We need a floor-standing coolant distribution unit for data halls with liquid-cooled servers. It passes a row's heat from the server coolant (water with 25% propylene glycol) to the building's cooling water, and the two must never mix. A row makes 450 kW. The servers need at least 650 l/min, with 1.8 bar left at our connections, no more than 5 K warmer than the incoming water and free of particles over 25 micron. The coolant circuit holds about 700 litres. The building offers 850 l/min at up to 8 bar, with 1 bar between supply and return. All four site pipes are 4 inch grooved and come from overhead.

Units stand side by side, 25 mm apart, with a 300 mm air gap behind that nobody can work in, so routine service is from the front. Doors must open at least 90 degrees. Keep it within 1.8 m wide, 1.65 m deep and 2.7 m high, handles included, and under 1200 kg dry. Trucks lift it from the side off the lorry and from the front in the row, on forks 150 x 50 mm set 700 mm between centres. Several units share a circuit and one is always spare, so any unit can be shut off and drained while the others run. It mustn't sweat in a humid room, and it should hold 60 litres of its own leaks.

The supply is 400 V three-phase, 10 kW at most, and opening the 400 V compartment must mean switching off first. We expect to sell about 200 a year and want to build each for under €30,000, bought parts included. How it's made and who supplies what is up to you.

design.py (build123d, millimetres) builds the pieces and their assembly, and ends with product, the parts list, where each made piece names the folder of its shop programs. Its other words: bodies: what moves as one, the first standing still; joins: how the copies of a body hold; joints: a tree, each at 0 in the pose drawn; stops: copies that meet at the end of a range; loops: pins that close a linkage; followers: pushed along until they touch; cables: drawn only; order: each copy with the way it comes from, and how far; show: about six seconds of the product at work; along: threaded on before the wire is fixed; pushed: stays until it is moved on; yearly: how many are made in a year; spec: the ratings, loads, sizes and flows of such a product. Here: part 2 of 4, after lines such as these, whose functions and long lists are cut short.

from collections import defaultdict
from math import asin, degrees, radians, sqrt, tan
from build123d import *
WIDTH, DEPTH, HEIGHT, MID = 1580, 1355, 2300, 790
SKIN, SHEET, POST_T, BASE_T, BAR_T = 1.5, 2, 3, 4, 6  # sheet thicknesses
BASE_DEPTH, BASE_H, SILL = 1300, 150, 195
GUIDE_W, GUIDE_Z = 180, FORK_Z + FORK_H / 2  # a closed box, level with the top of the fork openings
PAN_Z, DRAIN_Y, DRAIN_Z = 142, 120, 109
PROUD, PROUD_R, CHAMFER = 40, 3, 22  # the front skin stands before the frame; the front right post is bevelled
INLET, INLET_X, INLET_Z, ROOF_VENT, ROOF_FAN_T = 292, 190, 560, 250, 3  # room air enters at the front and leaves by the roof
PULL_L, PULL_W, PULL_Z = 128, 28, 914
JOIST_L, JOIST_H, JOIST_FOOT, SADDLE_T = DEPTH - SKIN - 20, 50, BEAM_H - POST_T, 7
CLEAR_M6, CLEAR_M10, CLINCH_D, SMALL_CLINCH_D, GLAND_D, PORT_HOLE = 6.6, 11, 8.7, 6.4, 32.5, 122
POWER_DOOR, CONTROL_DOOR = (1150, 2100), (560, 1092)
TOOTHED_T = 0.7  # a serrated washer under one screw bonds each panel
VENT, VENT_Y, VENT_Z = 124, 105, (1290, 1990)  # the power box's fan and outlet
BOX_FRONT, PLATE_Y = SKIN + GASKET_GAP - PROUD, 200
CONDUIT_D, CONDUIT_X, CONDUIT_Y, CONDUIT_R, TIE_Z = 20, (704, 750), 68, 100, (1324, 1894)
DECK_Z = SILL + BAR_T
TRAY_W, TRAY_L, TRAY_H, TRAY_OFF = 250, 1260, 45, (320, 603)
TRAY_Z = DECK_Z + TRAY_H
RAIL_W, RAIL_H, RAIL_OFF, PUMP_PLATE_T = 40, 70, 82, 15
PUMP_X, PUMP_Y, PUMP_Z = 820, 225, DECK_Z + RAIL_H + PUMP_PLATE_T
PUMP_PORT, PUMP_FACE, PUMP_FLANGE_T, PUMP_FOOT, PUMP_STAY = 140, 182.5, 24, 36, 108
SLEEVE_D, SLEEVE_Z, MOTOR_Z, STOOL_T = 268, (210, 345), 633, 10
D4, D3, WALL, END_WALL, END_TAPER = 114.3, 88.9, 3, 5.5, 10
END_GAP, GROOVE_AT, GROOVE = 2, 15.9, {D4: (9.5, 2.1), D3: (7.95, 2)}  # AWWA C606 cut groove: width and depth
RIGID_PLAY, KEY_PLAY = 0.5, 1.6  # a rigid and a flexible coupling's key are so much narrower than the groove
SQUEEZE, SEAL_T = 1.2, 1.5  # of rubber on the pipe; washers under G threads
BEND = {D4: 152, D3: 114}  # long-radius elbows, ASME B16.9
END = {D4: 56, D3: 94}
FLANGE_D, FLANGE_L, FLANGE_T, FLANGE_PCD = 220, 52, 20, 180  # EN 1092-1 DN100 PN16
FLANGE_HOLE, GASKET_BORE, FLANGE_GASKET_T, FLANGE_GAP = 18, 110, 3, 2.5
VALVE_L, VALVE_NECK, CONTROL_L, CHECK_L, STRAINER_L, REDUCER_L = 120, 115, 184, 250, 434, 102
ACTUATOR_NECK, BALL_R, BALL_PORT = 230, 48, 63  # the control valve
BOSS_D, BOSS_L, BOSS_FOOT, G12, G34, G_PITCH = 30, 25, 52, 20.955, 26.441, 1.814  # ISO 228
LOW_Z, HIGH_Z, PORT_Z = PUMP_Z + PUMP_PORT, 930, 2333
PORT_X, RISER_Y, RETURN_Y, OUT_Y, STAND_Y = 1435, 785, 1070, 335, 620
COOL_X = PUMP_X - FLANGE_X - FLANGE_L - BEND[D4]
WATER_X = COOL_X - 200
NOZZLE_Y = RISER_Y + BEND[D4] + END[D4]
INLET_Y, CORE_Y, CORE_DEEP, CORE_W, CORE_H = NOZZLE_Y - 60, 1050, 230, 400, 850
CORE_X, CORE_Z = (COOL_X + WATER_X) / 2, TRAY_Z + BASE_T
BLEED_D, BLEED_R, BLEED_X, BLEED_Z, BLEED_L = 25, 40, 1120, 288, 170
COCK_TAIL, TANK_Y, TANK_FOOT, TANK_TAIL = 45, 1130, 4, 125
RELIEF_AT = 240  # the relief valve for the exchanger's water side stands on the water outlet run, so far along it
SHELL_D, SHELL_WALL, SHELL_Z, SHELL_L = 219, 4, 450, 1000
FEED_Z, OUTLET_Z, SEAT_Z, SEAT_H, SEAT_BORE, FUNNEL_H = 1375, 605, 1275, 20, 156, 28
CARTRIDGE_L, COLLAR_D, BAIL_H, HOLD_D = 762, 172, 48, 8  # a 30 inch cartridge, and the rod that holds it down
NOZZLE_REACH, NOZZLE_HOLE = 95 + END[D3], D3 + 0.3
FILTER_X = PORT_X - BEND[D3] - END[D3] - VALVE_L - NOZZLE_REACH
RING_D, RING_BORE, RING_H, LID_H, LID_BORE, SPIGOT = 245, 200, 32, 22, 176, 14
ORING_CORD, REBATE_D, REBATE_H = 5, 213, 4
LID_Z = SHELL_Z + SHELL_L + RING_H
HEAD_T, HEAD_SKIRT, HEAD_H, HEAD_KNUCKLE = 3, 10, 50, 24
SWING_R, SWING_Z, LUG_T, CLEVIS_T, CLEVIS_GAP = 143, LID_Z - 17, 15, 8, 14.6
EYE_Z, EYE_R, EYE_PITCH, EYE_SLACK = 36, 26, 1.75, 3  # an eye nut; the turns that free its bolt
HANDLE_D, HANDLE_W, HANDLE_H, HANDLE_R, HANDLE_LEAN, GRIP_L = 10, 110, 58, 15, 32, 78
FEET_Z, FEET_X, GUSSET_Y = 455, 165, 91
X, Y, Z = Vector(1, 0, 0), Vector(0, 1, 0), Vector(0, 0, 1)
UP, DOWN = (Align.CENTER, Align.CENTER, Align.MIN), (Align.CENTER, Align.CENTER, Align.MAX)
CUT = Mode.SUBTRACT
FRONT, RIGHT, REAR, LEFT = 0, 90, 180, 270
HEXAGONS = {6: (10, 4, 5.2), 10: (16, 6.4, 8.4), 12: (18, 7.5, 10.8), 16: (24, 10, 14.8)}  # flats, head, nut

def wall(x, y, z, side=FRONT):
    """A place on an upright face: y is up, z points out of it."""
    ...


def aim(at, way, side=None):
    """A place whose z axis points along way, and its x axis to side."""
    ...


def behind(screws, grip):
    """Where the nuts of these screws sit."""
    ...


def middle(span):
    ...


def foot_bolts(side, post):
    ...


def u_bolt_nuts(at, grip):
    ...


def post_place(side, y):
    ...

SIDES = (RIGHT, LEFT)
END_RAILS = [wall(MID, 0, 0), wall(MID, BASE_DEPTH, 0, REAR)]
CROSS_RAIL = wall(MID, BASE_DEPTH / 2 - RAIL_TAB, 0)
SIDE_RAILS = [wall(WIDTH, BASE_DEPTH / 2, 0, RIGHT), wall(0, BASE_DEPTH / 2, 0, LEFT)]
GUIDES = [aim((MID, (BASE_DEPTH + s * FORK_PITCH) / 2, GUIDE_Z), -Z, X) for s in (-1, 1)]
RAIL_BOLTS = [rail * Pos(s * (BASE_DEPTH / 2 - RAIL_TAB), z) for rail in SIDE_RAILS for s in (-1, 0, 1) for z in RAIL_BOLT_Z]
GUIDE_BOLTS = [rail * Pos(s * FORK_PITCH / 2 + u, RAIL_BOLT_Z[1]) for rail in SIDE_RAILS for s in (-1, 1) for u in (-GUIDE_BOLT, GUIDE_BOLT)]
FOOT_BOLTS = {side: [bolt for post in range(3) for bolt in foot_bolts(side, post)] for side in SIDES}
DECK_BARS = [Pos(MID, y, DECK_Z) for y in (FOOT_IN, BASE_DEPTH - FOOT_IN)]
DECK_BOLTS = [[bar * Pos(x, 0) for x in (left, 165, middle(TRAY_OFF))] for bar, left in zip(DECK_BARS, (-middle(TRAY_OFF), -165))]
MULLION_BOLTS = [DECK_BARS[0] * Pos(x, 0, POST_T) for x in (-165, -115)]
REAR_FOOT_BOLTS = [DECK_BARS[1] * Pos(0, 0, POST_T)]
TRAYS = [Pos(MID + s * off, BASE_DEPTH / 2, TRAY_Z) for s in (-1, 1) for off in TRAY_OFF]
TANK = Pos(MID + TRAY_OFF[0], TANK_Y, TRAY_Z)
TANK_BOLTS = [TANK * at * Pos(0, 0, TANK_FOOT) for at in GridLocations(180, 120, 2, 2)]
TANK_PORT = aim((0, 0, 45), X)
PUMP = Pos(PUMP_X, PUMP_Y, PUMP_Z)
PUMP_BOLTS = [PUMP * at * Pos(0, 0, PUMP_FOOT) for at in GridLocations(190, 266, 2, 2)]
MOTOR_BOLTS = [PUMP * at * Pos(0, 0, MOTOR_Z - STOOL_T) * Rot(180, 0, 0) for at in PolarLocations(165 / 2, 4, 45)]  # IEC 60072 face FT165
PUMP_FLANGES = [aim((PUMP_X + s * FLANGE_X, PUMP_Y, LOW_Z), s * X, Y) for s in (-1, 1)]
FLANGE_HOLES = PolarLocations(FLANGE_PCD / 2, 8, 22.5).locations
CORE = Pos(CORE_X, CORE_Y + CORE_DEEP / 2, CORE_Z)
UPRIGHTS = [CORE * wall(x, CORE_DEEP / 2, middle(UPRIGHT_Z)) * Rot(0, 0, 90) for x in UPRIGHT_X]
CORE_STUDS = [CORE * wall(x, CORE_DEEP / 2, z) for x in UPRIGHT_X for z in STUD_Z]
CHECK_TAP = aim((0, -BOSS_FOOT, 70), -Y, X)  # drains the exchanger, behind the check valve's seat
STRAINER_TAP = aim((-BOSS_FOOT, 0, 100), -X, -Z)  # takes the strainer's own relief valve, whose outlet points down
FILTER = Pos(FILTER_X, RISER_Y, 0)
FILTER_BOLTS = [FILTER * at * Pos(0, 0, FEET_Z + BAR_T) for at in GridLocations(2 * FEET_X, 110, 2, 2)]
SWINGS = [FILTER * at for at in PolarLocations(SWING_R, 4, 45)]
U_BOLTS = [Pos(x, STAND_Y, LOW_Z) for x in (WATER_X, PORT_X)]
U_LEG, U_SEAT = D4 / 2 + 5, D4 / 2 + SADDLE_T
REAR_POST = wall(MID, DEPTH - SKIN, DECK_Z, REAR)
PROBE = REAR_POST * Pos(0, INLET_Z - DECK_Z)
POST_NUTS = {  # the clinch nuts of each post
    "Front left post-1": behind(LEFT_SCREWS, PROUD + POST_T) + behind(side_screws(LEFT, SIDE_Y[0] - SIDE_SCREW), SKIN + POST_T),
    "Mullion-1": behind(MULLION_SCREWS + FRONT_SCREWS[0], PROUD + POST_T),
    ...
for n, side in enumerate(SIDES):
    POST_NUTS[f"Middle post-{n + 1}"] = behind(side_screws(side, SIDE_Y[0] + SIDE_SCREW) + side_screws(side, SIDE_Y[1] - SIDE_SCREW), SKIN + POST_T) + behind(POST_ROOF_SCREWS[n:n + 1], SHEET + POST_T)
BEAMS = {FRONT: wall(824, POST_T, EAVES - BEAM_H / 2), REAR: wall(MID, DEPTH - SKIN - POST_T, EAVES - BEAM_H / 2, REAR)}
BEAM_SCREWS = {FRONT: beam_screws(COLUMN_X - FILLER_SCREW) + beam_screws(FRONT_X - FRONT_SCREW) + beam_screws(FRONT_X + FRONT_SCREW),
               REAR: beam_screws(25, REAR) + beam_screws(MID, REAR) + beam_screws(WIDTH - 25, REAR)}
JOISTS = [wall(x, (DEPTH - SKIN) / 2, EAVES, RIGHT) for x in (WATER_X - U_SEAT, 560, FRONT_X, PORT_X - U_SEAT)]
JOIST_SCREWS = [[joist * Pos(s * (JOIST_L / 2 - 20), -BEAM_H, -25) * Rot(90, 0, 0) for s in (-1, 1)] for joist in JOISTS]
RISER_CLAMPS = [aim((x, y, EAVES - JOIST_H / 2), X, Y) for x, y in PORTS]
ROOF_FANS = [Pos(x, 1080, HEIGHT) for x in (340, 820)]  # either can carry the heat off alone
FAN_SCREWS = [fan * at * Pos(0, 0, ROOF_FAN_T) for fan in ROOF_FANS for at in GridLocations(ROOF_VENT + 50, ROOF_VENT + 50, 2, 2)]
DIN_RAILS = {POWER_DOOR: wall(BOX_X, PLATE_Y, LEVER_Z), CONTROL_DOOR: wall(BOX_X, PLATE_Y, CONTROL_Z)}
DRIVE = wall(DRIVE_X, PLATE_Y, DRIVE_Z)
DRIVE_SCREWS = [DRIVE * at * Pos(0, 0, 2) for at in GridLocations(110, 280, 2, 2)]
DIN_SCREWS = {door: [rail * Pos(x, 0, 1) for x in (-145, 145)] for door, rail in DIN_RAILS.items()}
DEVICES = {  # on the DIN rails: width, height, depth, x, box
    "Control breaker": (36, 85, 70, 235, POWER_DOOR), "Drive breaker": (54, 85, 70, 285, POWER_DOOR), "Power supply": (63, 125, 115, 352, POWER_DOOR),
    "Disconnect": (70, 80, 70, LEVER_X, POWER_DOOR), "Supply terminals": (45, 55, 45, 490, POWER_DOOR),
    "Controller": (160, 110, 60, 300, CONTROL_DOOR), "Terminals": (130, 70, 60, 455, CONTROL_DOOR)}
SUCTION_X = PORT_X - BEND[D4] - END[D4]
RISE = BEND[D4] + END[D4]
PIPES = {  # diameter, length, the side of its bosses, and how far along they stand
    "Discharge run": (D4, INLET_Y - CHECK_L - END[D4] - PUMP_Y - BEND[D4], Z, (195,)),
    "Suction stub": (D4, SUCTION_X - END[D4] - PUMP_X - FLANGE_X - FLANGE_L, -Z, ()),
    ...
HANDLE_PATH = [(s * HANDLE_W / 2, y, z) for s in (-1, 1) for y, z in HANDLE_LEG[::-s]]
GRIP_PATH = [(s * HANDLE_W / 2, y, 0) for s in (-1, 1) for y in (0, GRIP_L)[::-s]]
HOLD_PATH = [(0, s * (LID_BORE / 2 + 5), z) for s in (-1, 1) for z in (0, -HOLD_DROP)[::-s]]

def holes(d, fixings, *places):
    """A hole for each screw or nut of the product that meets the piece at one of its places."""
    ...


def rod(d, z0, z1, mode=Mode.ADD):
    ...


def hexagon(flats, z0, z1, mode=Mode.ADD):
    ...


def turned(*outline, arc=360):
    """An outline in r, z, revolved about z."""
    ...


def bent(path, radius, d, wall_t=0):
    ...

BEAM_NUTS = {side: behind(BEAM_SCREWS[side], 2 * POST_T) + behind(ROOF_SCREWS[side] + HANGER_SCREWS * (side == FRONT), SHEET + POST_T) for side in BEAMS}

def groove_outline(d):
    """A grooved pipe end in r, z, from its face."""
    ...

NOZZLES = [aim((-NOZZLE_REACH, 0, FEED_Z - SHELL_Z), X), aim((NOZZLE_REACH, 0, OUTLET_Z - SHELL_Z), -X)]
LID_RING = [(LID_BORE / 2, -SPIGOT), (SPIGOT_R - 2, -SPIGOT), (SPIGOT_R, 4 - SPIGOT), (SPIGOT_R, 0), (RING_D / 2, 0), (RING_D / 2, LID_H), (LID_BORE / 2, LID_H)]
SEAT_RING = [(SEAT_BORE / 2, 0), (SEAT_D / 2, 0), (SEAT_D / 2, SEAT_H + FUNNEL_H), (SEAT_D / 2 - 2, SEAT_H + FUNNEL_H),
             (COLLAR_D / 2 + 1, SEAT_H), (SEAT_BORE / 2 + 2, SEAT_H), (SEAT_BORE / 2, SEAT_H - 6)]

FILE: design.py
def make_lid_ring():
    return turned(*LID_RING)


def make_seat_ring():
    return turned(*SEAT_RING)  # a funnel leads the cartridge into its socket

def make_lid_lug():
    with BuildPart() as lug:
        with BuildSketch():
            with Locations((-6, 0)):
                RectangleRounded(48, 50, 4)
            with Locations((20, 0)):
                SlotOverall(54, 14, mode=CUT)
            with Locations((-SWING_R, 0)):
                Circle(RING_D / 2, mode=CUT)
        extrude(amount=LUG_T)
    return lug.part


def make_clevis():
    root = sqrt((RING_D / 2) ** 2 - (CLEVIS_GAP / 2) ** 2) - SWING_R
    with BuildPart() as clevis:
        with BuildSketch():
            Polygon((root, -15), (0, -15), (0, 15), (root, 15), align=None)
            Circle(15)
            Circle(6.25, mode=CUT)
        extrude(amount=CLEVIS_T / 2, both=True)
    return clevis.part


def make_lid_handle():
    return bent(HANDLE_PATH, HANDLE_R, HANDLE_D)


def make_lid_grip():
    return bent(GRIP_PATH, HANDLE_R, HANDLE_D)  # lies flat behind the lid, for the other hand


def make_cartridge_stop():
    return bent(HOLD_PATH, HANDLE_R, HOLD_D)  # the lid shuts only over a seated cartridge


def make_gusset():
    root = sqrt((SHELL_D / 2) ** 2 - (GUSSET_Y - BAR_T / 2) ** 2)
    with BuildPart() as gusset:
        with BuildSketch():
            Polygon((root, 0), (root + 125, 0), (root + 125, 5), (root + 5, 125), (root, 125), align=None)
        extrude(amount=BAR_T / 2, both=True)
    return gusset.part


def make_filter_foot():
    with BuildPart() as foot:
        with BuildSketch():
            with Locations((-10, 0)):
                RectangleRounded(84, 204, 4)
            with GridLocations(0, 110, 1, 2):
                Circle(CLEAR_M10 / 2, mode=CUT)
        extrude(amount=BAR_T)
    return foot.part


# ---- Bought: fasteners and small hardware

def make_bolt(d, length):
    with BuildPart() as bolt:
        hexagon(HEXAGONS[d][0], 0, HEXAGONS[d][1])
        rod(d, -length, 0)
    return bolt.part


def make_nut(d, flats=None, height=None, insert=False):
    with BuildPart() as nut:
        hexagon(flats or HEXAGONS[d][0], 0, height or HEXAGONS[d][2])
        if insert:
            rod(HEXAGONS[d][0] - 1, 0, HEXAGONS[d][2] + 0.3 * d)
        rod(d, 0, 20, CUT)
    return nut.part


def make_button_screw(d, length):
    head, height = {5: (9.5, 2.75), 6: (10.5, 3.3)}[d]
    with BuildPart() as screw:
        with BuildSketch(Plane.XZ):
            with BuildLine():
                Polyline((0.38 * d, height), (0, height), (0, -length), (d / 2, -length), (d / 2, 0), (head / 2, 0), (head / 2, 0.5))
                RadiusArc((head / 2, 0.5), (0.38 * d, height), -d)
            make_face()
        revolve(axis=Axis.Z)
        hexagon(d - 2, 1.2, height, CUT)
    return screw.part


def make_clinch_nut(d=6, shank=CLINCH_D, body=11, height=4):
    return turned((d / 2, -0.9), (shank / 2, -0.9), (shank / 2, 0), (body / 2, 0), (body / 2, height), (d / 2, height))


def make_washer(bore, d, t):
    return turned((bore / 2, 0), (d / 2, 0), (d / 2, t), (bore / 2, t))


def make_spacer():
    bore, length = CLEAR_M6 / 2, PROUD - SKIN  # carries a screw's pull through a proud panel
    # It holds by a clinching ring and an undercut, as the clinch nuts do; they are not drawn
    return turned((bore, -SKIN), (CLINCH_D / 2, -SKIN), (CLINCH_D / 2, 0), (6, 0), (6, length), (bore, length))


def make_standoff():
    return turned((2.5, 0), (3.55, 0), (3.55, 12), (2.5, 12))


def make_earth_stud():
    return turned((0, 0), (8, 0), (8, 1), (3, 1), (3, 16), (0, 16))


def make_conduit_bush():
    bore = CONDUIT_D / 2 - SKIN
    return turned((3, -12), (bore, -12), (bore, 0), (CONDUIT_D / 2 + 1, 0), (CONDUIT_D / 2 + 1, 4), (3, 4))


def make_grommet():
    bore, hole, lip = D4 / 2 - SQUEEZE, PORT_HOLE / 2, PORT_HOLE / 2 + 4
    return turned((bore, 2), (lip, 2), (lip, 0), (hole, 0), (hole, -SHEET), (hole + 1, -SHEET), (hole, -SHEET - 4), (bore, -SHEET - 4))


def make_hinge_screw():
    return turned((0, -5), (2.5, -5), (2.5, 0), (3.5, 0), (3.5, 4), (5.5, 4), (5.5, 6.7), (0, 6.7))


def make_u_bolt():
    with BuildPart() as bolt:
        with BuildLine(Plane.XZ) as line:
            Line((U_LEG, -80), (U_LEG, 0))
            CenterArc((0, 0), U_LEG, 0, 180)
            Line((-U_LEG, 0), (-U_LEG, -80))
        with BuildSketch(Pos(U_LEG, 0, -80)):
            Circle(5)
        sweep(path=line.wire())
    return bolt.part


def make_pipe_saddle():
    with BuildPart() as saddle:
        with Locations((0, 0, -U_SEAT)):
            Box(2 * U_LEG + 24, 25, SADDLE_T + 12, align=UP)
        Cylinder(D4 / 2, 25, rotation=(90, 0, 0), mode=CUT)
        holes(CLEAR_M10, u_bolt_nuts(Pos(), D4 / 2), Pos())
    return saddle.part

def make_swing_bolt():
    with BuildPart() as bolt:
        rod(12, 0, 55)
        with Locations(Rot(90, 0, 0)):
            Cylinder(12.5, 14)
            Cylinder(6.05, 14, mode=CUT)
    return bolt.part


def make_eye_nut():
    with BuildPart() as nut:
        Cone(15, 11, 14, align=UP)
        with Locations(Pos(0, 0, EYE_Z) * Rot(90, 0, 0)):
            Torus(EYE_R - 5, 5)
        rod(12, 0, 24, CUT)
    return nut.part


def make_o_ring():
    with BuildPart() as ring:
        Torus((RING_BORE + ORING_CORD) / 2, ORING_CORD / 2)
    return ring.part


def make_tie():
    r = CONDUIT_D / 2
    with BuildPart() as tie:
        with BuildSketch() as inside:
            Circle(r)
            Rectangle(2 * r, r + SHEET, align=(Align.CENTER, Align.MIN))
        with BuildSketch():
            offset(inside.sketch, amount=0.8)
            add(inside.sketch, mode=CUT)
        extrude(tie.pending_faces[-1], amount=4, both=True)
    return tie.part

def make_pull():
    with BuildPart() as pull:
        with BuildSketch():
            RectangleRounded(PULL_L + 10, PULL_W + 10, 3)
        extrude(amount=1.5)
        with BuildSketch():
            RectangleRounded(PULL_L - 0.4, PULL_W - 0.4, 1.5)
        extrude(amount=-18)
        with BuildSketch(Plane.YZ):  # a barb on each long wall
            Polygon((-PULL_W / 2 - 0.5, -SKIN), (1 - PULL_W / 2, -9), (PULL_W / 2 - 1, -9), (PULL_W / 2 + 0.5, -SKIN), align=None)
        extrude(amount=12, both=True)
        with Locations((0, 0, -16.5)):
            Box(PULL_L - 3.4, PULL_W - 3.4, 20, align=UP, mode=CUT)
    return pull.part


def make_latch_housing():
    with BuildPart() as housing:
        rod(22, -16, 0)
        Box(30, 20, 40, mode=Mode.INTERSECT)
        add(turned((0, 0), (14, 0), (14, 3), (12, 5), (0, 5)))
        rod(14, -16, 5, CUT)
    return housing.part


def make_latch_cam():
    grip = BOX_FRONT + SHEET + PROUD
    with BuildPart() as cam:
        rod(13.9, -17, 4.5)
        with BuildSketch(Plane.XZ):
            Polygon((-8, -19.2), (19, -19.2), (19, -grip - 4), (16, -grip - 4), (16, -16.2), (-8, -16.2), align=None)
        extrude(amount=10, both=True)
        with BuildSketch(Plane.YZ.offset(16)):  # the tongue, with a ramp on each side
            Polygon((-10, -grip - 5), (10, -grip - 5), (10, -grip - 3), (2, -grip), (-2, -grip), (-10, -grip - 3), align=None)
        extrude(amount=12)
        with Locations((0, 0, 4.5)):
            Box(2, 10, 6, mode=CUT)
    return cam.part


def make_lever_base():
    with BuildPart() as base:
        add(turned((7.1, -10), (11, -10), (11, 0), (38, 0), (38, 10), (33, 20), (7.1, 20)))
        with Locations((0, 11)):  # its key
            Box(3, 3.6, SKIN, align=DOWN)
    return base.part


def make_lever():
    with BuildPart() as lever:
        with BuildSketch(Plane.YZ) as side:
            Polygon((0, 24), (0, 62), (-68, 66), (-128, 62), (-128, 46), (-66, 44), (-26, 24), align=None)
            fillet(side.vertices().filter_by(lambda v: v.X < 0), 6)
        extrude(amount=14, both=True)
        fillet([e for f in lever.faces().filter_by(Axis.X) for e in f.edges() if e.center().Y < -1], 3)
        add(turned((0, -20), (10, -20), (10, -10.1), (7, -10.1), (7, 20.1), (24, 20.1), (19, 57), (14, 63), (0, 63)))
        with Locations((0, 0, -12)):  # takes the disconnect's shaft
            Box(24, 8, 10, align=DOWN, mode=CUT)
    return lever.part


def make_gland():
    with BuildPart() as gland:
        rod(32, -10, 0)
        hexagon(36, 0, 22)
        add(turned((0, 22), (17, 22), (16, 30), (12, 35), (0, 35)))
        rod(20, -10, 35, CUT)
    return gland.part


# ---- Bought: electrical units; their insides are left out

def make_screen():
    with BuildPart() as screen:
        with BuildSketch():
            RectangleRounded(186, 130, 4)
        extrude(amount=6)
        Box(174, 118, 36, align=DOWN)
        with Locations((0, 0, 5)):
            Box(174, 118, 1, align=UP, mode=CUT)
    return screen.part


def make_screen_glass():
    with BuildPart() as glass:
        Box(174, 118, 1, align=UP)
    return glass.part


def make_screen_clamp():
    with BuildPart() as clamp:
        Box(190, 134, 8, align=UP)
        Box(174, 118, 8, align=UP, mode=CUT)
    return clamp.part


def make_vent(depth, size=VENT, sheet=SHEET):
    with BuildPart() as vent:
        Box(size + 24, size + 24, 6, align=UP)
        Box(size - 0.8, size - 0.8, depth, align=DOWN)
        with BuildSketch(Plane.YZ):  # a barb above and below
            Polygon((-size / 2 - 0.7, -sheet), (1 - size / 2, -12), (size / 2 - 1, -12), (size / 2 + 0.7, -sheet), align=None)
        extrude(amount=20, both=True)
        Box(size - 4, size - 4, depth, align=DOWN, mode=CUT)
        with GridLocations(0, 12, 1, size // 12):  # louvres
            Box(size - 8, 8, 6, align=UP, mode=CUT)
    return vent.part


def make_roof_fan():
    hood = ROOF_VENT + 30
    with BuildPart() as fan:  # its impeller and flaps are left out
        Box(hood + 44, hood + 44, ROOF_FAN_T, align=UP)
        Box(hood, hood, 90, align=UP)
        with Locations((0, 0, ROOF_FAN_T)):
            Box(hood - 4, hood - 4, 85, align=UP, mode=CUT)
        with GridLocations(0, 11, 1, 21):  # the guard under the impeller
            Box(ROOF_VENT - 24, 8, ROOF_FAN_T, align=UP, mode=CUT)
        with Locations(*[Pos(0, 0, 18 + 11 * n) * Rot(0, 0, turn) for n in range(7) for turn in (0, 90)]):  # it blows out at all four sides
            Box(hood, hood - 30, 8, mode=CUT)
        holes(CLEAR_M6, FAN_SCREWS, ROOF_FANS[0])
    return fan.part


def make_room_probe():
    return turned((0, -40), (6, -40), (6, -14), (11, -14), (11, 0), (14, 0), (14, 4), (6, 4), (6, 20), (0, 20))


def make_leak_sensor():
    return turned((0, 0), (20, 0), (20, 12), (5, 15), (5, 25), (0, 25))


def make_din_rail():
    with BuildPart() as rail:  # EN 60715 top hat, 35 x 7.5
        Box(320, 27, 7.5, align=UP)
        with Locations((0, 0, 6.5)):
            Box(320, 35, 1, align=UP)
        with Locations((0, 0, 1)):
            Box(320, 25, 7, align=UP, mode=CUT)
        holes(5.5, DIN_SCREWS[POWER_DOOR], DIN_RAILS[POWER_DOOR])
    return rail.part


def make_device(name):
    width, height, depth = DEVICES[name][:3]
    with BuildPart() as device:
        with Locations((0, 0, 3)):
            Box(width, height, 0.7 * depth, align=UP)
            Box(width, 45, depth - 3, align=UP)
            Box(width, 33.8, 4.5, align=UP, mode=CUT)
        with Locations((0, 0, 6.5)):  # its foot clips behind the rail's edges
            Box(width, 35, 1, align=UP, mode=CUT)
        if name == "Disconnect":
            rod(12.1, depth - 20, depth, CUT)
    return device.part


def make_disconnect_shaft():
    depth = DEVICES["Disconnect"][2]
    with BuildPart() as shaft:
        rod(12, depth - 20, depth)
        with Locations((0, 0, depth)):
            Box(6, 6, PLATE_Y + PROUD - 13 - depth, align=UP)
        with Locations((0, 0, PLATE_Y + PROUD - 13)):  # the blade that the handle drives
            Box(20, 6, 6, align=DOWN)
        chamfer(shaft.edges().group_by(Axis.Z)[-1].filter_by(Axis.X), 2)
    return shaft.part


def make_drive():
    with BuildPart() as drive:
        Box(140, 300, 2, align=UP)
        Box(140, 260, 180, align=UP)
        chamfer(drive.edges().group_by(Axis.Z)[-1], 6)
        with Locations((0, 0, 8)), GridLocations(16, 0, 8, 1):  # the heat sink's channels
            Box(10, 260, 50, align=UP, mode=CUT)
        with Locations((0, 60, 180)):
            Box(80, 90, 3, align=UP)
        holes(5.5, DRIVE_SCREWS, DRIVE)
    return drive.part


# ---- Bought: fluid units, with their through passages; their working insides are left out

def make_elbow(d=D4):
    with BuildPart() as elbow:
        with BuildSketch():
            Circle(d / 2)
            Circle(d / 2 - WALL, mode=CUT)
        revolve(axis=Axis((BEND[d], 0, 0), Y), revolution_arc=90)
    return elbow.part


def make_reducer():
    outer = [(D3 / 2, 0), (D3 / 2, 20), (D4 / 2, REDUCER_L - 20), (D4 / 2, REDUCER_L)]
    return turned(*outer, *[(r - WALL, z) for r, z in reversed(outer)])


def make_flange():
    with BuildPart() as part:
        add(turned((D4 / 2 - WALL, 0), (FLANGE_D / 2, 0), (FLANGE_D / 2, FLANGE_T), (66, FLANGE_T), (D4 / 2, 40), (D4 / 2, FLANGE_L), (D4 / 2 - WALL, FLANGE_L)))
        with Locations(*FLANGE_HOLES):
            Cylinder(FLANGE_HOLE / 2, 2 * FLANGE_T, mode=CUT)
    return part.part


def ear(d):
    return d / 2 + 32


def make_coupling_half(d=D4, play=RIGID_PLAY):
    r, key, (width, deep) = d / 2, END_GAP + GROOVE_AT, GROOVE[d]
    half = [(r + 7, key), (r - deep, key), (r - deep, key + width - play), (r + 9, key + width - play), (r + 17, key - 2)]
    with BuildPart() as part:
        add(turned(*half, *[(x, -z) for x, z in reversed(half)], arc=180))
        for s in (-1, 1):
            with BuildSketch(Plane.XZ):
                with Locations((s * (ear(d) - 12.5), 0)):
                    Rectangle(25, 28)
                with Locations((s * ear(d), 0)):
                    Circle(14)
                    Circle(CLEAR_M10 / 2, mode=CUT)
            extrude(amount=-18)
    return part.part


def make_coupling_gasket(d=D4):
    lip = END_GAP + GROOVE_AT
    return turned((d / 2 - SQUEEZE, -lip), (d / 2 + 7, -lip), (d / 2 + 7, lip), (d / 2 - SQUEEZE, lip))


def grooved_body(d, length, belly):
    """A body with a grooved end at z = 0 and at z = length; without its bore."""
    half = groove_outline(d) + [(d / 2, 40), (d / 2 + belly, 46)]
    add(turned(*half, *[(r, length - z) for r, z in reversed(half)]))


def make_port_cap():
    _, *rim, (r, top) = groove_outline(D4)  # keeps the port shut until site pipe takes its place
    return turned((0, END_GAP), *rim, (r, top), (r, top + 2), (0, top + 2))


def make_check_valve():
    with BuildPart() as valve:
        grooved_body(D4, CHECK_L, 14)  # its disc and spring are left out
        with Locations(CHECK_TAP):
            rod(BOSS_D, 0, BOSS_L)
            rod(G12, 5, BOSS_L, CUT)
            rod(14, -5, 5, CUT)
    return valve.part


def make_strainer():
    with BuildPart() as strainer:
        grooved_body(D4, STRAINER_L, 6)
        with Locations(STRAINER_TAP):
            rod(BOSS_D, 0, BOSS_L)
            rod(G12, 5, BOSS_L, CUT)
            rod(14, -5, 5, CUT)
        with Locations(aim((0, 0, STRAINER_L - 90), X - Z)):
            rod(116, 0, 225)
            rod(150, 210, 240)
            hexagon(32, 240, 255)
        rod(D4 - 2 * END_WALL, 0, STRAINER_L, CUT)
    return strainer.part


def valve_body(d, length, neck):
    grooved_body(d, length, 6)
    with Locations(aim((0, 0, length / 2), X, Z)):
        rod(32, d / 2, neck)
        rod(88, neck - 8, neck)
        with Locations((34, -15, neck), (-15, 34, neck)):  # stops for open and shut
            Cylinder(4, 10, align=UP)


def valve_stem(start, neck, lever):
    rod(16, start, neck + 1)
    rod(22, neck, neck + 10)
    with Locations((lever / 2, 0, neck)):
        Box(lever, 22, 10, align=UP)


def make_valve_body(d=D4):
    with BuildPart() as body:
        valve_body(d, VALVE_L, VALVE_NECK)
        with Locations(aim((0, 0, VALVE_L / 2), X, Z)):
            rod(16, 0, VALVE_NECK, CUT)
    return body.part


def make_valve_disc(d=D4):
    with BuildPart() as disc:
        with Locations(aim((0, 0, VALVE_L / 2), X, Z)):
            Sphere(d / 2 - END_WALL)
            Box(d, 10, d, mode=Mode.INTERSECT)
            valve_stem(20, VALVE_NECK, 190)
    return disc.part


def make_control_valve():
    bore, centre = D4 / 2 - END_WALL, CONTROL_L / 2
    with BuildPart() as body:  # the V-notched disc that gives it its curve is left out
        valve_body(D4, CONTROL_L, ACTUATOR_NECK)
        add(turned((bore, 15), (bore, CONTROL_L - 15), (BALL_PORT / 2, centre + BALL_R), (BALL_PORT / 2, centre - BALL_R)))
        with Locations(aim((0, 0, centre), X, Z)):
            with Locations((0, 0, ACTUATOR_NECK - 8)):  # the actuator
                Box(150, 110, 110, align=DOWN)
            Sphere(BALL_R + 0.05, mode=CUT)
            rod(16, 0, ACTUATOR_NECK, CUT)
    return body.part


def make_control_valve_ball():
    with BuildPart() as ball:
        with Locations(aim((0, 0, CONTROL_L / 2), X, Z)):
            Sphere(BALL_R)
            valve_stem(20, ACTUATOR_NECK, 44)
        rod(BALL_PORT, 0, CONTROL_L, CUT)
    return ball.part


def make_exchanger():
    nozzles = [(x - CORE_X, y - CORE.position.Y, z - CORE_Z, d) for x, y, z, d in (
        (COOL_X, INLET_Y, LOW_Z, D4), (COOL_X, NOZZLE_Y, HIGH_Z, D3), (WATER_X, NOZZLE_Y, HIGH_Z, D4), (WATER_X, NOZZLE_Y, LOW_Z, D4))]
    with BuildPart() as core:
        Box(CORE_W, CORE_DEEP, CORE_H, align=UP)
        fillet(core.edges().filter_by(Axis.Y), 45)
        chamfer(core.faces().filter_by(Axis.Y).edges(), 5)
        for x, y, z, d in nozzles:
            with Locations(aim((x, y, z), Y)):
                add(turned(*groove_outline(d), (d / 2, -y), (d / 2 - END_WALL, -y)))
                rod(d - 2 * END_WALL, 0, -y, CUT)
        with Locations((0, 0, middle((LOW_Z, HIGH_Z)) - CORE_Z)), GridLocations(COOL_X - WATER_X, 0, 2, 1):
            Box(160, 150, HIGH_Z - LOW_Z + 130, mode=CUT)  # one room for each circuit's channels
        with Locations(*[CORE.inverse() * stud for stud in CORE_STUDS]):  # welded to its back plate, with collars through the insulation
            rod(10, -20, 0)
    return core.part


def make_pump():
    head = SLEEVE_Z[1] + 32
    with BuildPart() as pump:
        Box(248, 331, PUMP_FOOT, align=UP)
        rod(SLEEVE_D + 4, 0, SLEEVE_Z[0])
        rod(SLEEVE_D - 6, *SLEEVE_Z)
        with Locations((0, -70, 120)):
            Box(96, 144, 66)
        with Locations(*[wall(x, -142, 112) for x in (-30, 30)]):  # drain plugs
            hexagon(24, 0, 12)
        for face in PUMP_FLANGES:
            with Locations(PUMP.inverse() * face * Pos(0, 0, -FLANGE_GAP)):
                rod(FLANGE_D, -PUMP_FLANGE_T, 0)
                rod(136, -80, 0)
                with Locations(*FLANGE_HOLES):
                    rod(FLANGE_HOLE, -PUMP_FLANGE_T, 0, CUT)
        with BuildSketch(Plane.XY.offset(SLEEVE_Z[1])):
            RectangleRounded(2 * PUMP_STAY + 34, 2 * PUMP_STAY + 34, 16)
        extrude(amount=head - SLEEVE_Z[1])
        with GridLocations(2 * PUMP_STAY, 2 * PUMP_STAY, 2, 2):  # stay bolts
            rod(14, PUMP_FOOT, head + 23)
            hexagon(24, head, head + 15)
        add(turned((0, head), (115, head), (70, head + 18), (70, MOTOR_Z - STOOL_T), (100, MOTOR_Z - STOOL_T), (100, MOTOR_Z), (0, MOTOR_Z)))
        with BuildSketch(Plane.XY.offset(head + 33)):  # the coupling guard
            Circle(72)
            Polygon((0, 0), (50, -90), (100, -90), (100, 20), align=None, mode=Mode.INTERSECT)
        extrude(amount=200)
        with Locations(*[Rot(0, 0, turn) * aim((70, 0, 490), X) for turn in (-54, 5)]):  # its screws
            rod(10, 0, 6)
        with Locations((95, -30, head)):  # the vent plug
            hexagon(22, 0, 33)
        with Locations(aim((0, 0, PUMP_PORT), X)):
            Cylinder(52, 2 * PUMP_FACE, mode=CUT)
        with Locations(*[PUMP.inverse() * bolt for bolt in PUMP_BOLTS]):
            rod(14, -PUMP_FOOT, 0, CUT)
        holes(CLEAR_M10, MOTOR_BOLTS, PUMP)
    return pump.part


def make_pump_sleeve():
    with BuildPart() as sleeve:
        rod(SLEEVE_D, *SLEEVE_Z)
        rod(SLEEVE_D - 6, *SLEEVE_Z, CUT)
    return sleeve.part


def make_motor():
    outline = [(0, 0), (118, 0), (124, 7), (124, 60), (129, 60), (129, 402), (141, 402), (141, 427), (128, 462), (104, 487), (104, 497), (132, 497), (100, 551), (0, 551)]
    with BuildPart() as motor:
        add(turned(*[(r, MOTOR_Z + z) for r, z in outline]))
        with Locations((0, 0, MOTOR_Z + 37)), PolarLocations(124, 48):  # the ends of the cooling ribs, under the shell
            Box(8, 4, 46)
        with Locations((0, 100, MOTOR_Z + 327)):  # the terminal box
            Box(150, 170, 140)
        with Locations(*[PUMP.inverse() * bolt for bolt in MOTOR_BOLTS]):
            rod(10, -32, 0, CUT)  # tapped M10
    return motor.part


def make_cartridge():
    r, length = 75, CARTRIDGE_L - BAIL_H
    with BuildPart() as cartridge:
        add(turned((0, -length), (r - 14, -length), (r, 20 - length), (r, -SEAT_H - 8), (SEAT_BORE / 2, -SEAT_H), (SEAT_BORE / 2, 0),
                   (COLLAR_D / 2, 0), (COLLAR_D / 2, 12), (60, 12), (60, 20 - length), (0, 20 - length)))
        with Locations((0, 0, -length / 2)), PolarLocations(70, 12):
            Box(30, 12, length - 100, mode=CUT)
        with BuildSketch(Plane.XZ):  # the bail that it is lifted by
            Polygon((-80, 12), (-68, 12), (-40, BAIL_H - 12), (40, BAIL_H - 12), (68, 12), (80, 12), (50, BAIL_H), (-50, BAIL_H), align=None)
        extrude(amount=6, both=True)
    return cartridge.part


def fitting(*body):
    """Something that screws into a G1/2 boss: thread, hexagon, and a round body in r, z."""
    rod(G12, -14, 0)
    hexagon(27, 0, 10)
    add(turned((0, 10), *body, (0, body[-1][1])))


def make_seal_washer():
    return turned((10.6, 0), (13, 0), (13, -SEAL_T), (10.6, -SEAL_T))


def make_sensor():
    with BuildPart() as sensor:
        fitting((12, 10), (12, 55), (6, 58), (6, 72))
        rod(6, -55, 0)
    return sensor.part


def make_flow_sensor():
    with BuildPart() as sensor:
        fitting((12, 10), (12, 25), (24, 28), (24, 60), (6, 62), (6, 72))
        rod(12, -45, 0)
    return sensor.part


RELIEF_OUTLET, RELIEF_TAIL = aim((0, 0, 32), X), 56


def make_relief_valve():
    with BuildPart() as valve:
        fitting((15, 10), (15, 55), (18, 55), (18, 85))
        with Locations(RELIEF_OUTLET):
            rod(26, 0, 36)
            rod(14, 36, RELIEF_TAIL)
    return valve.part


def make_air_vent():
    with BuildPart() as vent:
        fitting((19, 10), (19, 48), (5, 50), (5, 58))
    return vent.part


def make_fill_valve():
    with BuildPart() as valve:
        fitting((12, 10), (12, 40), (7, 42), (7, 60))
    return valve.part


def make_tank():
    with BuildPart() as tank:
        rod(320, 90, 810)
        fillet(tank.edges().filter_by(GeomType.CIRCLE), 90)
        rod(140, 0, 90)
        Box(216, 156, TANK_FOOT, align=UP)
        with Locations(TANK_PORT):
            rod(14, 0, TANK_TAIL)
        holes(CLEAR_M10, TANK_BOLTS, TANK)
    return tank.part


def cock_handle():
    with Locations(aim((0, 0, 24), X, Y)):
        rod(12, 0, 22)
        with Locations((9, 0, 22)):
            Box(36, 12, 5, align=UP)


def make_cock():
    with BuildPart() as cock:
        fitting((15, 10), (15, 38), (12, 40), (12, 52), (7, 54), (7, 66))
        cock_handle()
    return cock.part


COCK_OUTLET = aim((0, 0, 44), -X)


def make_angle_cock():
    with BuildPart() as cock:
        fitting((15, 10), (15, 54), (12, 57))
        cock_handle()
        with Locations(COCK_OUTLET):
            rod(20, 0, 22)
            rod(14, 22, COCK_TAIL)
    return cock.part


def make_fill_coupling():
    with BuildPart() as coupling:
        fitting((11, 10), (11, 55), (15, 55), (15, 80), (10, 82), (10, 108))
        rod(14, -32, 0)
        rod(13, 98, 108, CUT)
    return coupling.part


def make_pan_elbow():
    drop = PAN_Z - DRAIN_Z
    with BuildPart() as elbow:
        Sphere(16.5)
        rod(33, 0, drop)
        with Locations(Rot(90, 0, 0)):
            rod(33, 0, drop)
            rod(G34, drop - 17, drop, CUT)
            rod(22, -8, drop, CUT)
        rod(22, -8, drop, CUT)
    return elbow.part


STUB_L = DRAIN_Y - PAN_Z + DRAIN_Z + 13


def make_drain_stub():
    with BuildPart() as stub:
        rod(38, 0, 32)
        chamfer(stub.edges().sort_by(Axis.Z)[-1], 3)
        rod(G34, -STUB_L, 0)
        rod(20, -STUB_L, 24, CUT)
        hexagon(17, 26, 32, CUT)
    return stub.part


# ---- Assembly: each put() sets copies, names what they are joined to, and gives the steps that bring them in

AT, BODIES, JOINS, BOSSES, STUDS = defaultdict(list), defaultdict(list, frame=[]), [], {}, {}


def last(name):
    return f"{name}-{len(AT[name])}"


def put(name, places, way=None, travel=60, on=(), by="weld", then=(), **more):
    """Copies come along `way`, or along their own z axes; `then` is the rest of their way out."""
    steps = {}
    for at in places:
        AT[name].append(at)
        JOINS.extend([last(name), host, by] for host in on)
        come = tuple(round(v, 4) for v in way or at.z_axis.direction)
        how = more or ({"path": [Vector(come) * travel, *then]} if then else {"from": come, "travel": travel})
        steps.setdefault(come, {"put": [], **how})["put"].append(last(name))
    return list(steps.values())


def each(name, places, **more):
    """One by one, where there is little room."""
    return [step for at in places for step in put(name, [at], **more)]


def together(*steps):
    """The parts of one bought unit."""
    return [{**steps[0][0], "put": [copy for step in steps for copy in step[0]["put"]]}]

def group(name, steps, *path):
    return [{"group": name, "steps": steps}, {"put": ["@" + name], "path": path}]


def moving(body, steps):
    BODIES[body] += [copy for step in steps for copy in step["put"]]
    return steps


def clinch(host, nuts, name="Clinch nut"):
    return put(name, nuts, travel=20, on=[host], by="press")


def earth(name, at, host):
    STUDS[name] = at
    return put("Earth stud", [at], on=[host]) + put("Earth nut", [at * Pos(0, 0, 1)], travel=25)


def seat(boss):
    return boss * Pos(0, 0, BOSS_L + SEAL_T)


def screw_in(name, seats, travel=60):
    return each("Seal washer", seats, travel=10) + each(name, seats, travel=travel)

def spool(start, *items):
    """Pipes and fittings, TIG welded end to end along the z axis of `start`; an elbow is given with the way it leaves."""
    steps, before, at, way = [], [], start.position, start.z_axis.direction
    for n, item in enumerate(items):
        piece, turn = item if isinstance(item, tuple) else (item, None)
        d = D3 if piece.startswith("Small") else D4
        if turn:
            steps += put(piece, [aim(at, way, turn)], way, on=before)
            at, way = at + (way + turn) * BEND[d], turn
        else:
            length = PIPES[piece][1] if piece in PIPES else {"Flange": FLANGE_L, "Reducer": REDUCER_L}.get(piece, END[d])
            place = aim(at + way * length, -way) if n == len(items) - 1 else aim(at, way, PIPES[piece][2] if piece in PIPES else None)
            steps += put(piece, [place], way, on=before)
            at += way * length
        before = [last(piece)]
        if piece in PIPES:
            feet = [place * aim((BOSS_FOOT - (D4 - PIPES[piece][0]) / 2, 0, z), X, Y) for z in PIPES[piece][3]]
            BOSSES[piece] = [seat(foot) for foot in feet]
            steps += put("Boss", feet, on=before)
    return steps


def coupled(at, steps, d=D4, kind="coupling", **first_half):
    """A gasket goes on the end that is there and the next unit is pushed in; two halves key into both grooves, and two bolts shut them."""
    gasket, shell = [("Small " * (d == D3) + name).capitalize() for name in ("coupling gasket", kind + " half")]
    bolts = [at * aim((s * ear(d), 18, 0), Y) for s in (-1, 1)]
    halves = put(shell, [at * Rot(0, 0, 180)], -at.y_axis.direction, d / 2 + 3, **first_half) + put(shell, [at], at.y_axis.direction, d / 2 + 3)
    return put(gasket, [at], travel=40) + steps + halves + each("Coupling bolt", bolts, travel=100) + each("Nut", behind(bolts, 36))


def valve(name):
    at, _, plug = VALVES[name]
    return together(put(name, [at], travel=80), moving(name.lower(), put(plug, [at])))


def bonded(name, screws):
    """A panel's screws, the first on a serrated washer."""
    return put("Toothed washer", screws[:1], travel=10) + put(name, [screws[0] * Pos(0, 0, TOOTHED_T), *screws[1:]])


def fit_glands(places, grip):
    return put("Gland", places) + put("Gland nut", behind(places, grip), travel=20)


def base():
    steps = put("Cross rail", [CROSS_RAIL], Z)
    for n, at in enumerate(GUIDES, 1):
        nuts = [nut for nut in behind(GUIDE_BOLTS, BASE_T + POST_T) if abs(nut.position.Y - at.position.Y) < GUIDE_W]
        box = put("Fork guide", [at]) + put("Weld nut", nuts, travel=20, on=[last("Fork guide")])
        steps += group(f"guide {n}", box + put("Guide cover", [Pos(MID, at.position.Y, PAN_Z)], on=[last("Fork guide")]), Z * 100)
    for n, rail in enumerate(END_RAILS):
        nuts = behind(DECK_BOLTS[n], BAR_T + BASE_T) + behind((MULLION_BOLTS, REAR_FOOT_BOLTS)[n], POST_T + BAR_T + BASE_T)
        steps += group(f"end rail {n + 1}", put("End rail", [rail]) + put("Weld nut", nuts, travel=20, on=[last("End rail")]), (0, 200 * n - 100, 0))
    for side, rail in zip(SIDES, SIDE_RAILS):
        nuts = behind(FOOT_BOLTS[side], POST_T + BASE_T)
        steps += group(f"side rail {side}", put("Side rail", [rail]) + put("Weld nut", nuts, travel=20, on=[last("Side rail")]), rail.z_axis.direction * 100)
    steps += put("Bolt", RAIL_BOLTS + GUIDE_BOLTS)
    for nut in behind(RAIL_BOLTS, 2 * BASE_T):
        steps += put("Nut", [nut], travel=70, then=[Y * (60 if nut.position.Y < DEPTH / 2 else -60)])
    steps += group("pan", put("Drain pan", [Pos(MID, BASE_DEPTH / 2, PAN_Z) * Rot(180, 0, 0)], on=["Guide cover-1", "Guide cover-2", "Cross rail-1"], by="rests")
                   + put("Pan elbow", [Pos(MID, DRAIN_Y, DRAIN_Z)], -Z, on=["Drain pan-1"]), Z * 200)
    return steps + put("Drain stub", [wall(MID, 0, DRAIN_Z)], travel=120) + put("Leak sensor", [Pos(660, 480, PAN_Z + SKIN)], on=["Drain pan-1"], by="glue")


def deck():
    bars, front, rail_z = ["Deck bar-1", "Deck bar-2"], (BASE_DEPTH - TRAY_L) / 2, DECK_Z + RAIL_H / 2
    steps = put("Deck bar", DECK_BARS)
    for x in (PUMP_X - RAIL_OFF, PUMP_X + RAIL_OFF):
        steps += put("Pump rail", [wall(x, front + TRAY_L, rail_z)], Z, 100, bars) + put("Rail cap", [wall(x, front, rail_z)], on=[last("Pump rail")])
    steps += put("Pump plate", [PUMP], on=["Pump rail-1", "Pump rail-2"]) + put("Tray", TRAYS, on=bars)
    steps += put("Short stand", [wall(FILTER_X - FEET_X - 30, RISER_Y, middle((DECK_Z + RAIL_H, FEET_Z)), LEFT)], Z, on=["Pump rail-1"])
    steps += put("Tall stand", [wall(FILTER_X + FEET_X + 30, RISER_Y, middle((TRAY_Z, FEET_Z)), RIGHT)], Z, on=["Tray-3"])
    for x, tray in ((WATER_X, "Tray-2"), (PORT_X, "Tray-4")):
        steps += put("Pipe stand", [wall(x, STAND_Y + 30, middle((TRAY_Z, LOW_Z - D4 / 2)), REAR)], Z, on=[tray])
    steps += put("Cradle", [aim((CORE_X, CORE_Y, TRAY_Z), -Z, -X)], Z, on=["Tray-1", "Tray-2"]) + put("Upright", UPRIGHTS, Z, 100, ["Cradle-1"])
    steps += put("Weld nut", behind(TANK_BOLTS, TANK_FOOT + POST_T), travel=20, on=["Tray-3"])
    steps += earth("deck", wall(PUMP_X - RAIL_OFF - RAIL_W / 2, 560, rail_z, LEFT), "Pump rail-1")
    return group("deck", steps, Z * 200) + put("Bolt", DECK_BOLTS[0] + DECK_BOLTS[1], travel=90)


def filter_vessel():
    shell, ring = ["Filter shell-1"], ["Top ring-1"]
    steps = put("Filter shell", [FILTER * Pos(0, 0, SHELL_Z)]) + put("Seat ring", [FILTER * Pos(0, 0, SEAT_Z)], travel=220, on=shell)
    steps += put("Top ring", [FILTER * Pos(0, 0, SHELL_Z + SHELL_L)], on=shell)
    for at in NOZZLES:
        steps += put("Small groove end", [FILTER * Pos(0, 0, SHELL_Z) * at], -at.z_axis.direction, on=shell)
    steps += dished_head("bottom", FILTER * Pos(0, 0, SHELL_Z) * Rot(180, 0, 0), shell)
    for turn in (0, 180):
        steps += put("Gusset", [FILTER * Rot(0, 0, turn) * wall(0, s * GUSSET_Y, FEET_Z + BAR_T) for s in (-1, 1)], X.rotate(Axis.Z, turn), on=shell)
        steps += put("Filter foot", [FILTER * Rot(0, 0, turn) * Pos(FEET_X, 0, FEET_Z)], -Z, on=[f"Gusset-{len(AT['Gusset']) - k}" for k in (0, 1)])
    for at in SWINGS:
        steps += put("Clevis", [at * wall(0, s * (CLEVIS_GAP + CLEVIS_T) / 2, SWING_Z) for s in (-1, 1)], at.x_axis.direction, on=ring)
    return group("vessel", steps, X * 20, Z * 1100)


def dished_head(name, at, on):
    foot = at * Pos(0, 0, HEAD_H - HEAD_T - 2)
    BOSSES[name] = [seat(foot)]
    return put("Filter head", [at], on=on) + put("Boss", [foot], on=[last("Filter head")])


def filter_lid():
    ring, top = ["Lid ring-1"], FILTER * Pos(0, 0, LID_Z + LID_H)
    steps = put("Lid ring", [FILTER * Pos(0, 0, LID_Z)]) + dished_head("lid", top, ring)
    for at in SWINGS:
        steps += put("Lid lug", [at * Pos(0, 0, LID_Z + LID_H - LUG_T)], at.x_axis.direction, on=ring)
    steps += put("Lid handle", [top * Pos(0, -103, 0)], on=ring) + put("Lid grip", [top * Pos(0, 98, HANDLE_D / 2)], on=ring)
    steps += put("Cartridge stop", [FILTER * Pos(0, 0, LID_Z - SPIGOT)], -Z, on=ring)
    inside = put("Cartridge", [FILTER * Pos(0, 0, SEAT_Z + SEAT_H)], travel=1000, on=["Seat ring-1"], by="rests")  # its own O-ring also grips it
    inside += put("O-ring", [FILTER * Pos(0, 0, LID_Z - REBATE_H / 2)], on=["Top ring-1"], by="rests")
    steps = inside + group("lid", moving("lid", steps), Z * 160)
    for n, at in enumerate(SWINGS, 1):
        pin = at * wall(0, -CLEVIS_GAP / 2 - CLEVIS_T, SWING_Z)
        steps += moving(f"swing bolt {n}", put("Swing bolt", [at * Pos(0, 0, SWING_Z)], at.x_axis.direction)) + put("Swing pin", [pin])
        steps += put("Swing nut", behind([pin], CLEVIS_GAP + 2 * CLEVIS_T), travel=40)
        steps += moving(f"eye nut {n}", put("Eye nut", [at * Pos(0, 0, LID_Z + LID_H)]))
    return steps


RETURN_VALVE = aim((PORT_X, RETURN_Y, LOW_Z + RISE), Z, -X)
SUPPLY_VALVE = aim((FILTER_X + NOZZLE_REACH, RISER_Y, OUTLET_Z), X, -Y)
CONTROL_VALVE = aim((WATER_X, RISER_Y, HIGH_Z + RISE), Z, -Y)
INLET_VALVE = CONTROL_VALVE * Pos(0, 0, CONTROL_L + STRAINER_L)  # with the outlet valve it shuts off strainer and exchanger
OUTLET_VALVE = aim((WATER_X, OUT_Y, LOW_Z + RISE), Z, Y)
VALVES = {"Return valve": (RETURN_VALVE, VALVE_L, "Return valve disc"), "Supply valve": (SUPPLY_VALVE, VALVE_L, "Supply valve disc"),
          "Inlet valve": (INLET_VALVE, VALVE_L, "Inlet valve disc"), "Outlet valve": (OUTLET_VALVE, VALVE_L, "Outlet valve disc"),
          "Control valve": (CONTROL_VALVE, CONTROL_L, "Control valve ball")}
RELIEF_BOSS = Pos(WATER_X, NOZZLE_Y - END[D4] - RELIEF_AT, LOW_Z + BOSS_FOOT)
FLEXIBLE = "flexible coupling"  # in pairs between exchanger, pump and filter, they take up the spools' tolerance


def coolant_circuit():
    end, small = "Groove end", "Small groove end"
    check = aim((COOL_X, INLET_Y, LOW_Z), -Y, X)
    steps = coupled(check, put("Check valve", [check]), D4, FLEXIBLE)
    at = check * Pos(0, 0, CHECK_L)
    steps += coupled(at, group("discharge", spool(at, end, "Discharge run", ("Elbow", X), "Flange"), -Y * 20, Z * 300), D4, FLEXIBLE)
    steps += put("Flange gasket", [PUMP_FLANGES[0] * Pos(0, 0, 0.25)], X)
    pump = together(put("Pump", [PUMP]), put("Pump sleeve", [PUMP])) + put("Motor", [PUMP]) + each("Bolt", MOTOR_BOLTS, travel=40)
    steps += group("pump", pump, X * 300) + put("Pump bolt", PUMP_BOLTS[::2], then=[-Y * 120]) + put("Pump bolt", PUMP_BOLTS[1::2], then=[Y * 120])
    stub = spool(PUMP_FLANGES[1], "Flange", "Suction stub", end)
    bleed = aim((BLEED_X + BLEED_L, PUMP_Y, BLEED_Z), X, Z)
    stub += put("Bleed tube", [Pos(BLEED_X, PUMP_Y, LOW_Z - BOSS_FOOT)], -Z, on=["Suction stub-1"]) + put("Boss", [bleed], on=["Bleed tube-1"])
    steps += put("Flange gasket", [PUMP_FLANGES[1] * Pos(0, 0, 0.25)]) + group("stub", stub, X * 100)
    bolts = [face * hole * Pos(0, 0, FLANGE_T) for face in PUMP_FLANGES for hole in FLANGE_HOLES]
    for nut in behind(bolts, FLANGE_T + FLANGE_GAP + PUMP_FLANGE_T):
        steps += put("Flange nut", [nut], Y if nut.position.Y > PUMP_Y else -Y, 110)
    steps += each("Flange bolt", bolts, travel=67)
    at = aim((SUCTION_X, PUMP_Y, LOW_Z), X, Y)
    suction = group("suction", spool(at, end, ("Elbow", Y), "Suction run", ("Elbow", Z), end), X * 300)
    steps += coupled(at, suction, turn={"at": at.position, "axis": X, "angle": -90}, path=[-Y * 60])  # its lower half is turned in over the bleed tube
    steps += coupled(RETURN_VALVE, valve("Return valve"))
    at = RETURN_VALVE * Pos(0, 0, VALVE_L)
    steps += coupled(at, group("return", spool(at, end, "Return riser", end), Z * 100))
    at = aim((COOL_X, NOZZLE_Y, HIGH_Z), -Y, X)
    steps += coupled(at, group("feed", spool(at, small, ("Small elbow", Z), "Feed riser", ("Small elbow", X), "Feed run", small), -Y * 100), D3, FLEXIBLE)
    steps += coupled(aim((FILTER_X - NOZZLE_REACH, RISER_Y, FEED_Z), X, -Z), filter_vessel(), D3, FLEXIBLE)
    steps += put("Bolt", FILTER_BOLTS) + each("Nut", behind(FILTER_BOLTS, BAR_T + BASE_T), travel=25) + filter_lid()
    steps += coupled(SUPPLY_VALVE, valve("Supply valve"), D3)
    at = SUPPLY_VALVE * Pos(0, 0, VALVE_L)
    steps += coupled(at, group("supply", spool(at, small, ("Small elbow", Z), "Reducer", "Supply riser", end), X * 300), D3)
    return steps + screw_in("Drain cock", [seat(bleed)], 25) + screw_in("Angle cock", [BOSSES["bottom"][0] * Rot(0, 0, -90), seat(check * CHECK_TAP) * Rot(0, 0, 180)], 25)


def water_circuit():
    end = "Groove end"
    at = aim((WATER_X, NOZZLE_Y, LOW_Z), -Y, X)
    outlet = spool(at, end, "Water outlet run", ("Elbow", Z), end) + put("Boss", [RELIEF_BOSS], on=["Water outlet run-1"])
    steps = coupled(at, group("water outlet", outlet, -Y * 40, Z * 300), D4, FLEXIBLE)
    steps += coupled(OUTLET_VALVE, valve("Outlet valve"))
    at = OUTLET_VALVE * Pos(0, 0, VALVE_L)
    steps += coupled(at, group("water riser", spool(at, end, "Water outlet riser", end), Z * 100))
    at = aim((WATER_X, NOZZLE_Y, HIGH_Z), -Y, X)
    steps += coupled(at, group("water bend", spool(at, end, ("Elbow", Z), end), -Y * 100), D4, FLEXIBLE)
    steps += coupled(CONTROL_VALVE, valve("Control valve"))
    at = CONTROL_VALVE * Pos(0, 0, CONTROL_L)
    steps += coupled(at, put("Strainer", [at * Rot(0, 0, 55)])) + coupled(INLET_VALVE, valve("Inlet valve"))
    at = INLET_VALVE * Pos(0, 0, VALVE_L)
    return steps + coupled(at, group("water inlet", spool(at, end, "Water inlet riser", end), Z * 100))


def instruments():
    fill, tank = BOSSES["Suction run"]
    sensed = ("Discharge run", "Feed riser", "Return riser", "Supply riser", "Water inlet riser", "Water outlet riser")
    steps = screw_in("Sensor", [BOSSES[pipe][0] for pipe in sensed], 70)
    steps += screw_in("Flow sensor", [BOSSES["Supply riser"][1], BOSSES["Water outlet riser"][1]]) + moving("lid", screw_in("Air vent", BOSSES["lid"]))
    steps += screw_in("Fill valve", [fill]) + screw_in("Tank valve", [tank]) + screw_in("Angle cock", BOSSES["Water outlet run"], 25)
    steps += screw_in("Relief valve", [BOSSES["Feed riser"][1] * Rot(0, 0, 180)])  # between the check valve and the supply valve, which can shut liquid in
    # So can the inlet and outlet valves, with the exchanger between them, and the inlet and control valves, with the strainer
    steps += screw_in("Water relief valve", [seat(RELIEF_BOSS) * Rot(0, 0, 45), seat(AT["Strainer"][0] * STRAINER_TAP)])
    steps += put("Expansion tank", [TANK], path=[Z * 10, Y * 350]) + put("Bolt", TANK_BOLTS[:2], travel=50, then=[-X * 100]) + put("Bolt", TANK_BOLTS[2:], travel=50, then=[X * 100])
    for at, pipe in zip(U_BOLTS, ("Water outlet run-1", "Suction run-1")):
        steps += put("U-bolt", [at], travel=150, on=[pipe], by="clamp") + put("Nut", u_bolt_nuts(at, D4 / 2 + BASE_T), travel=25)
    return steps


def post(name, at, way):
    steps = put(name, [at]) + clinch(last(name), POST_NUTS[last(name)])
    return group(last(name).lower(), steps, way * 150)


def post_bolts(side, n):
    return put("Bolt", foot_bolts(side, n), travel=130, then=[X * (40 if side == LEFT else -40)])


def roof_frame():
    """Joists between the two beams, screwed together on the bench; it goes onto the front posts, and the rear posts follow."""
    steps = []
    for n, (at, screws) in enumerate(zip(JOISTS, JOIST_SCREWS), 1):
        steps += group(f"joist {n}", put("Joist", [at]) + clinch(last("Joist"), behind(screws, 2 * POST_T)), Z * 100)
    for name, side in (("Front beam", FRONT), ("Rear beam", REAR)):
        steps += group(name.lower(), put(name, [BEAMS[side]]) + clinch(last(name), BEAM_NUTS[side]), BEAMS[side].z_axis.direction * 100)
    steps = group("roof frame", steps + put("Panel screw", sum(JOIST_SCREWS, [])), Y * 6, Z * 200) + put("Panel screw", BEAM_SCREWS[FRONT])
    for name, side in (("Rear right post", RIGHT), ("Rear left post", LEFT)):
        steps += post(name, post_place(side, DEPTH - SKIN), Y) + post_bolts(side, 2)
    steps += post("Rear middle post", REAR_POST, Y) + put("Bolt", REAR_FOOT_BOLTS, travel=100) + put("Panel screw", BEAM_SCREWS[REAR])
    for at, pipe in zip(RISER_CLAMPS, ("Return riser-1", "Supply riser-1", "Water inlet riser-1", "Water outlet riser-1")):
        steps += put("Pipe saddle", [at], Z, 120) + put("U-bolt", [at], travel=40, then=[Z * 120], on=[pipe], by="clamp") + put("Nut", u_bolt_nuts(at, U_SEAT + POST_T))
    return steps + put("Room probe", [PROBE]) + put("Lever nut", behind([PROBE], POST_T))
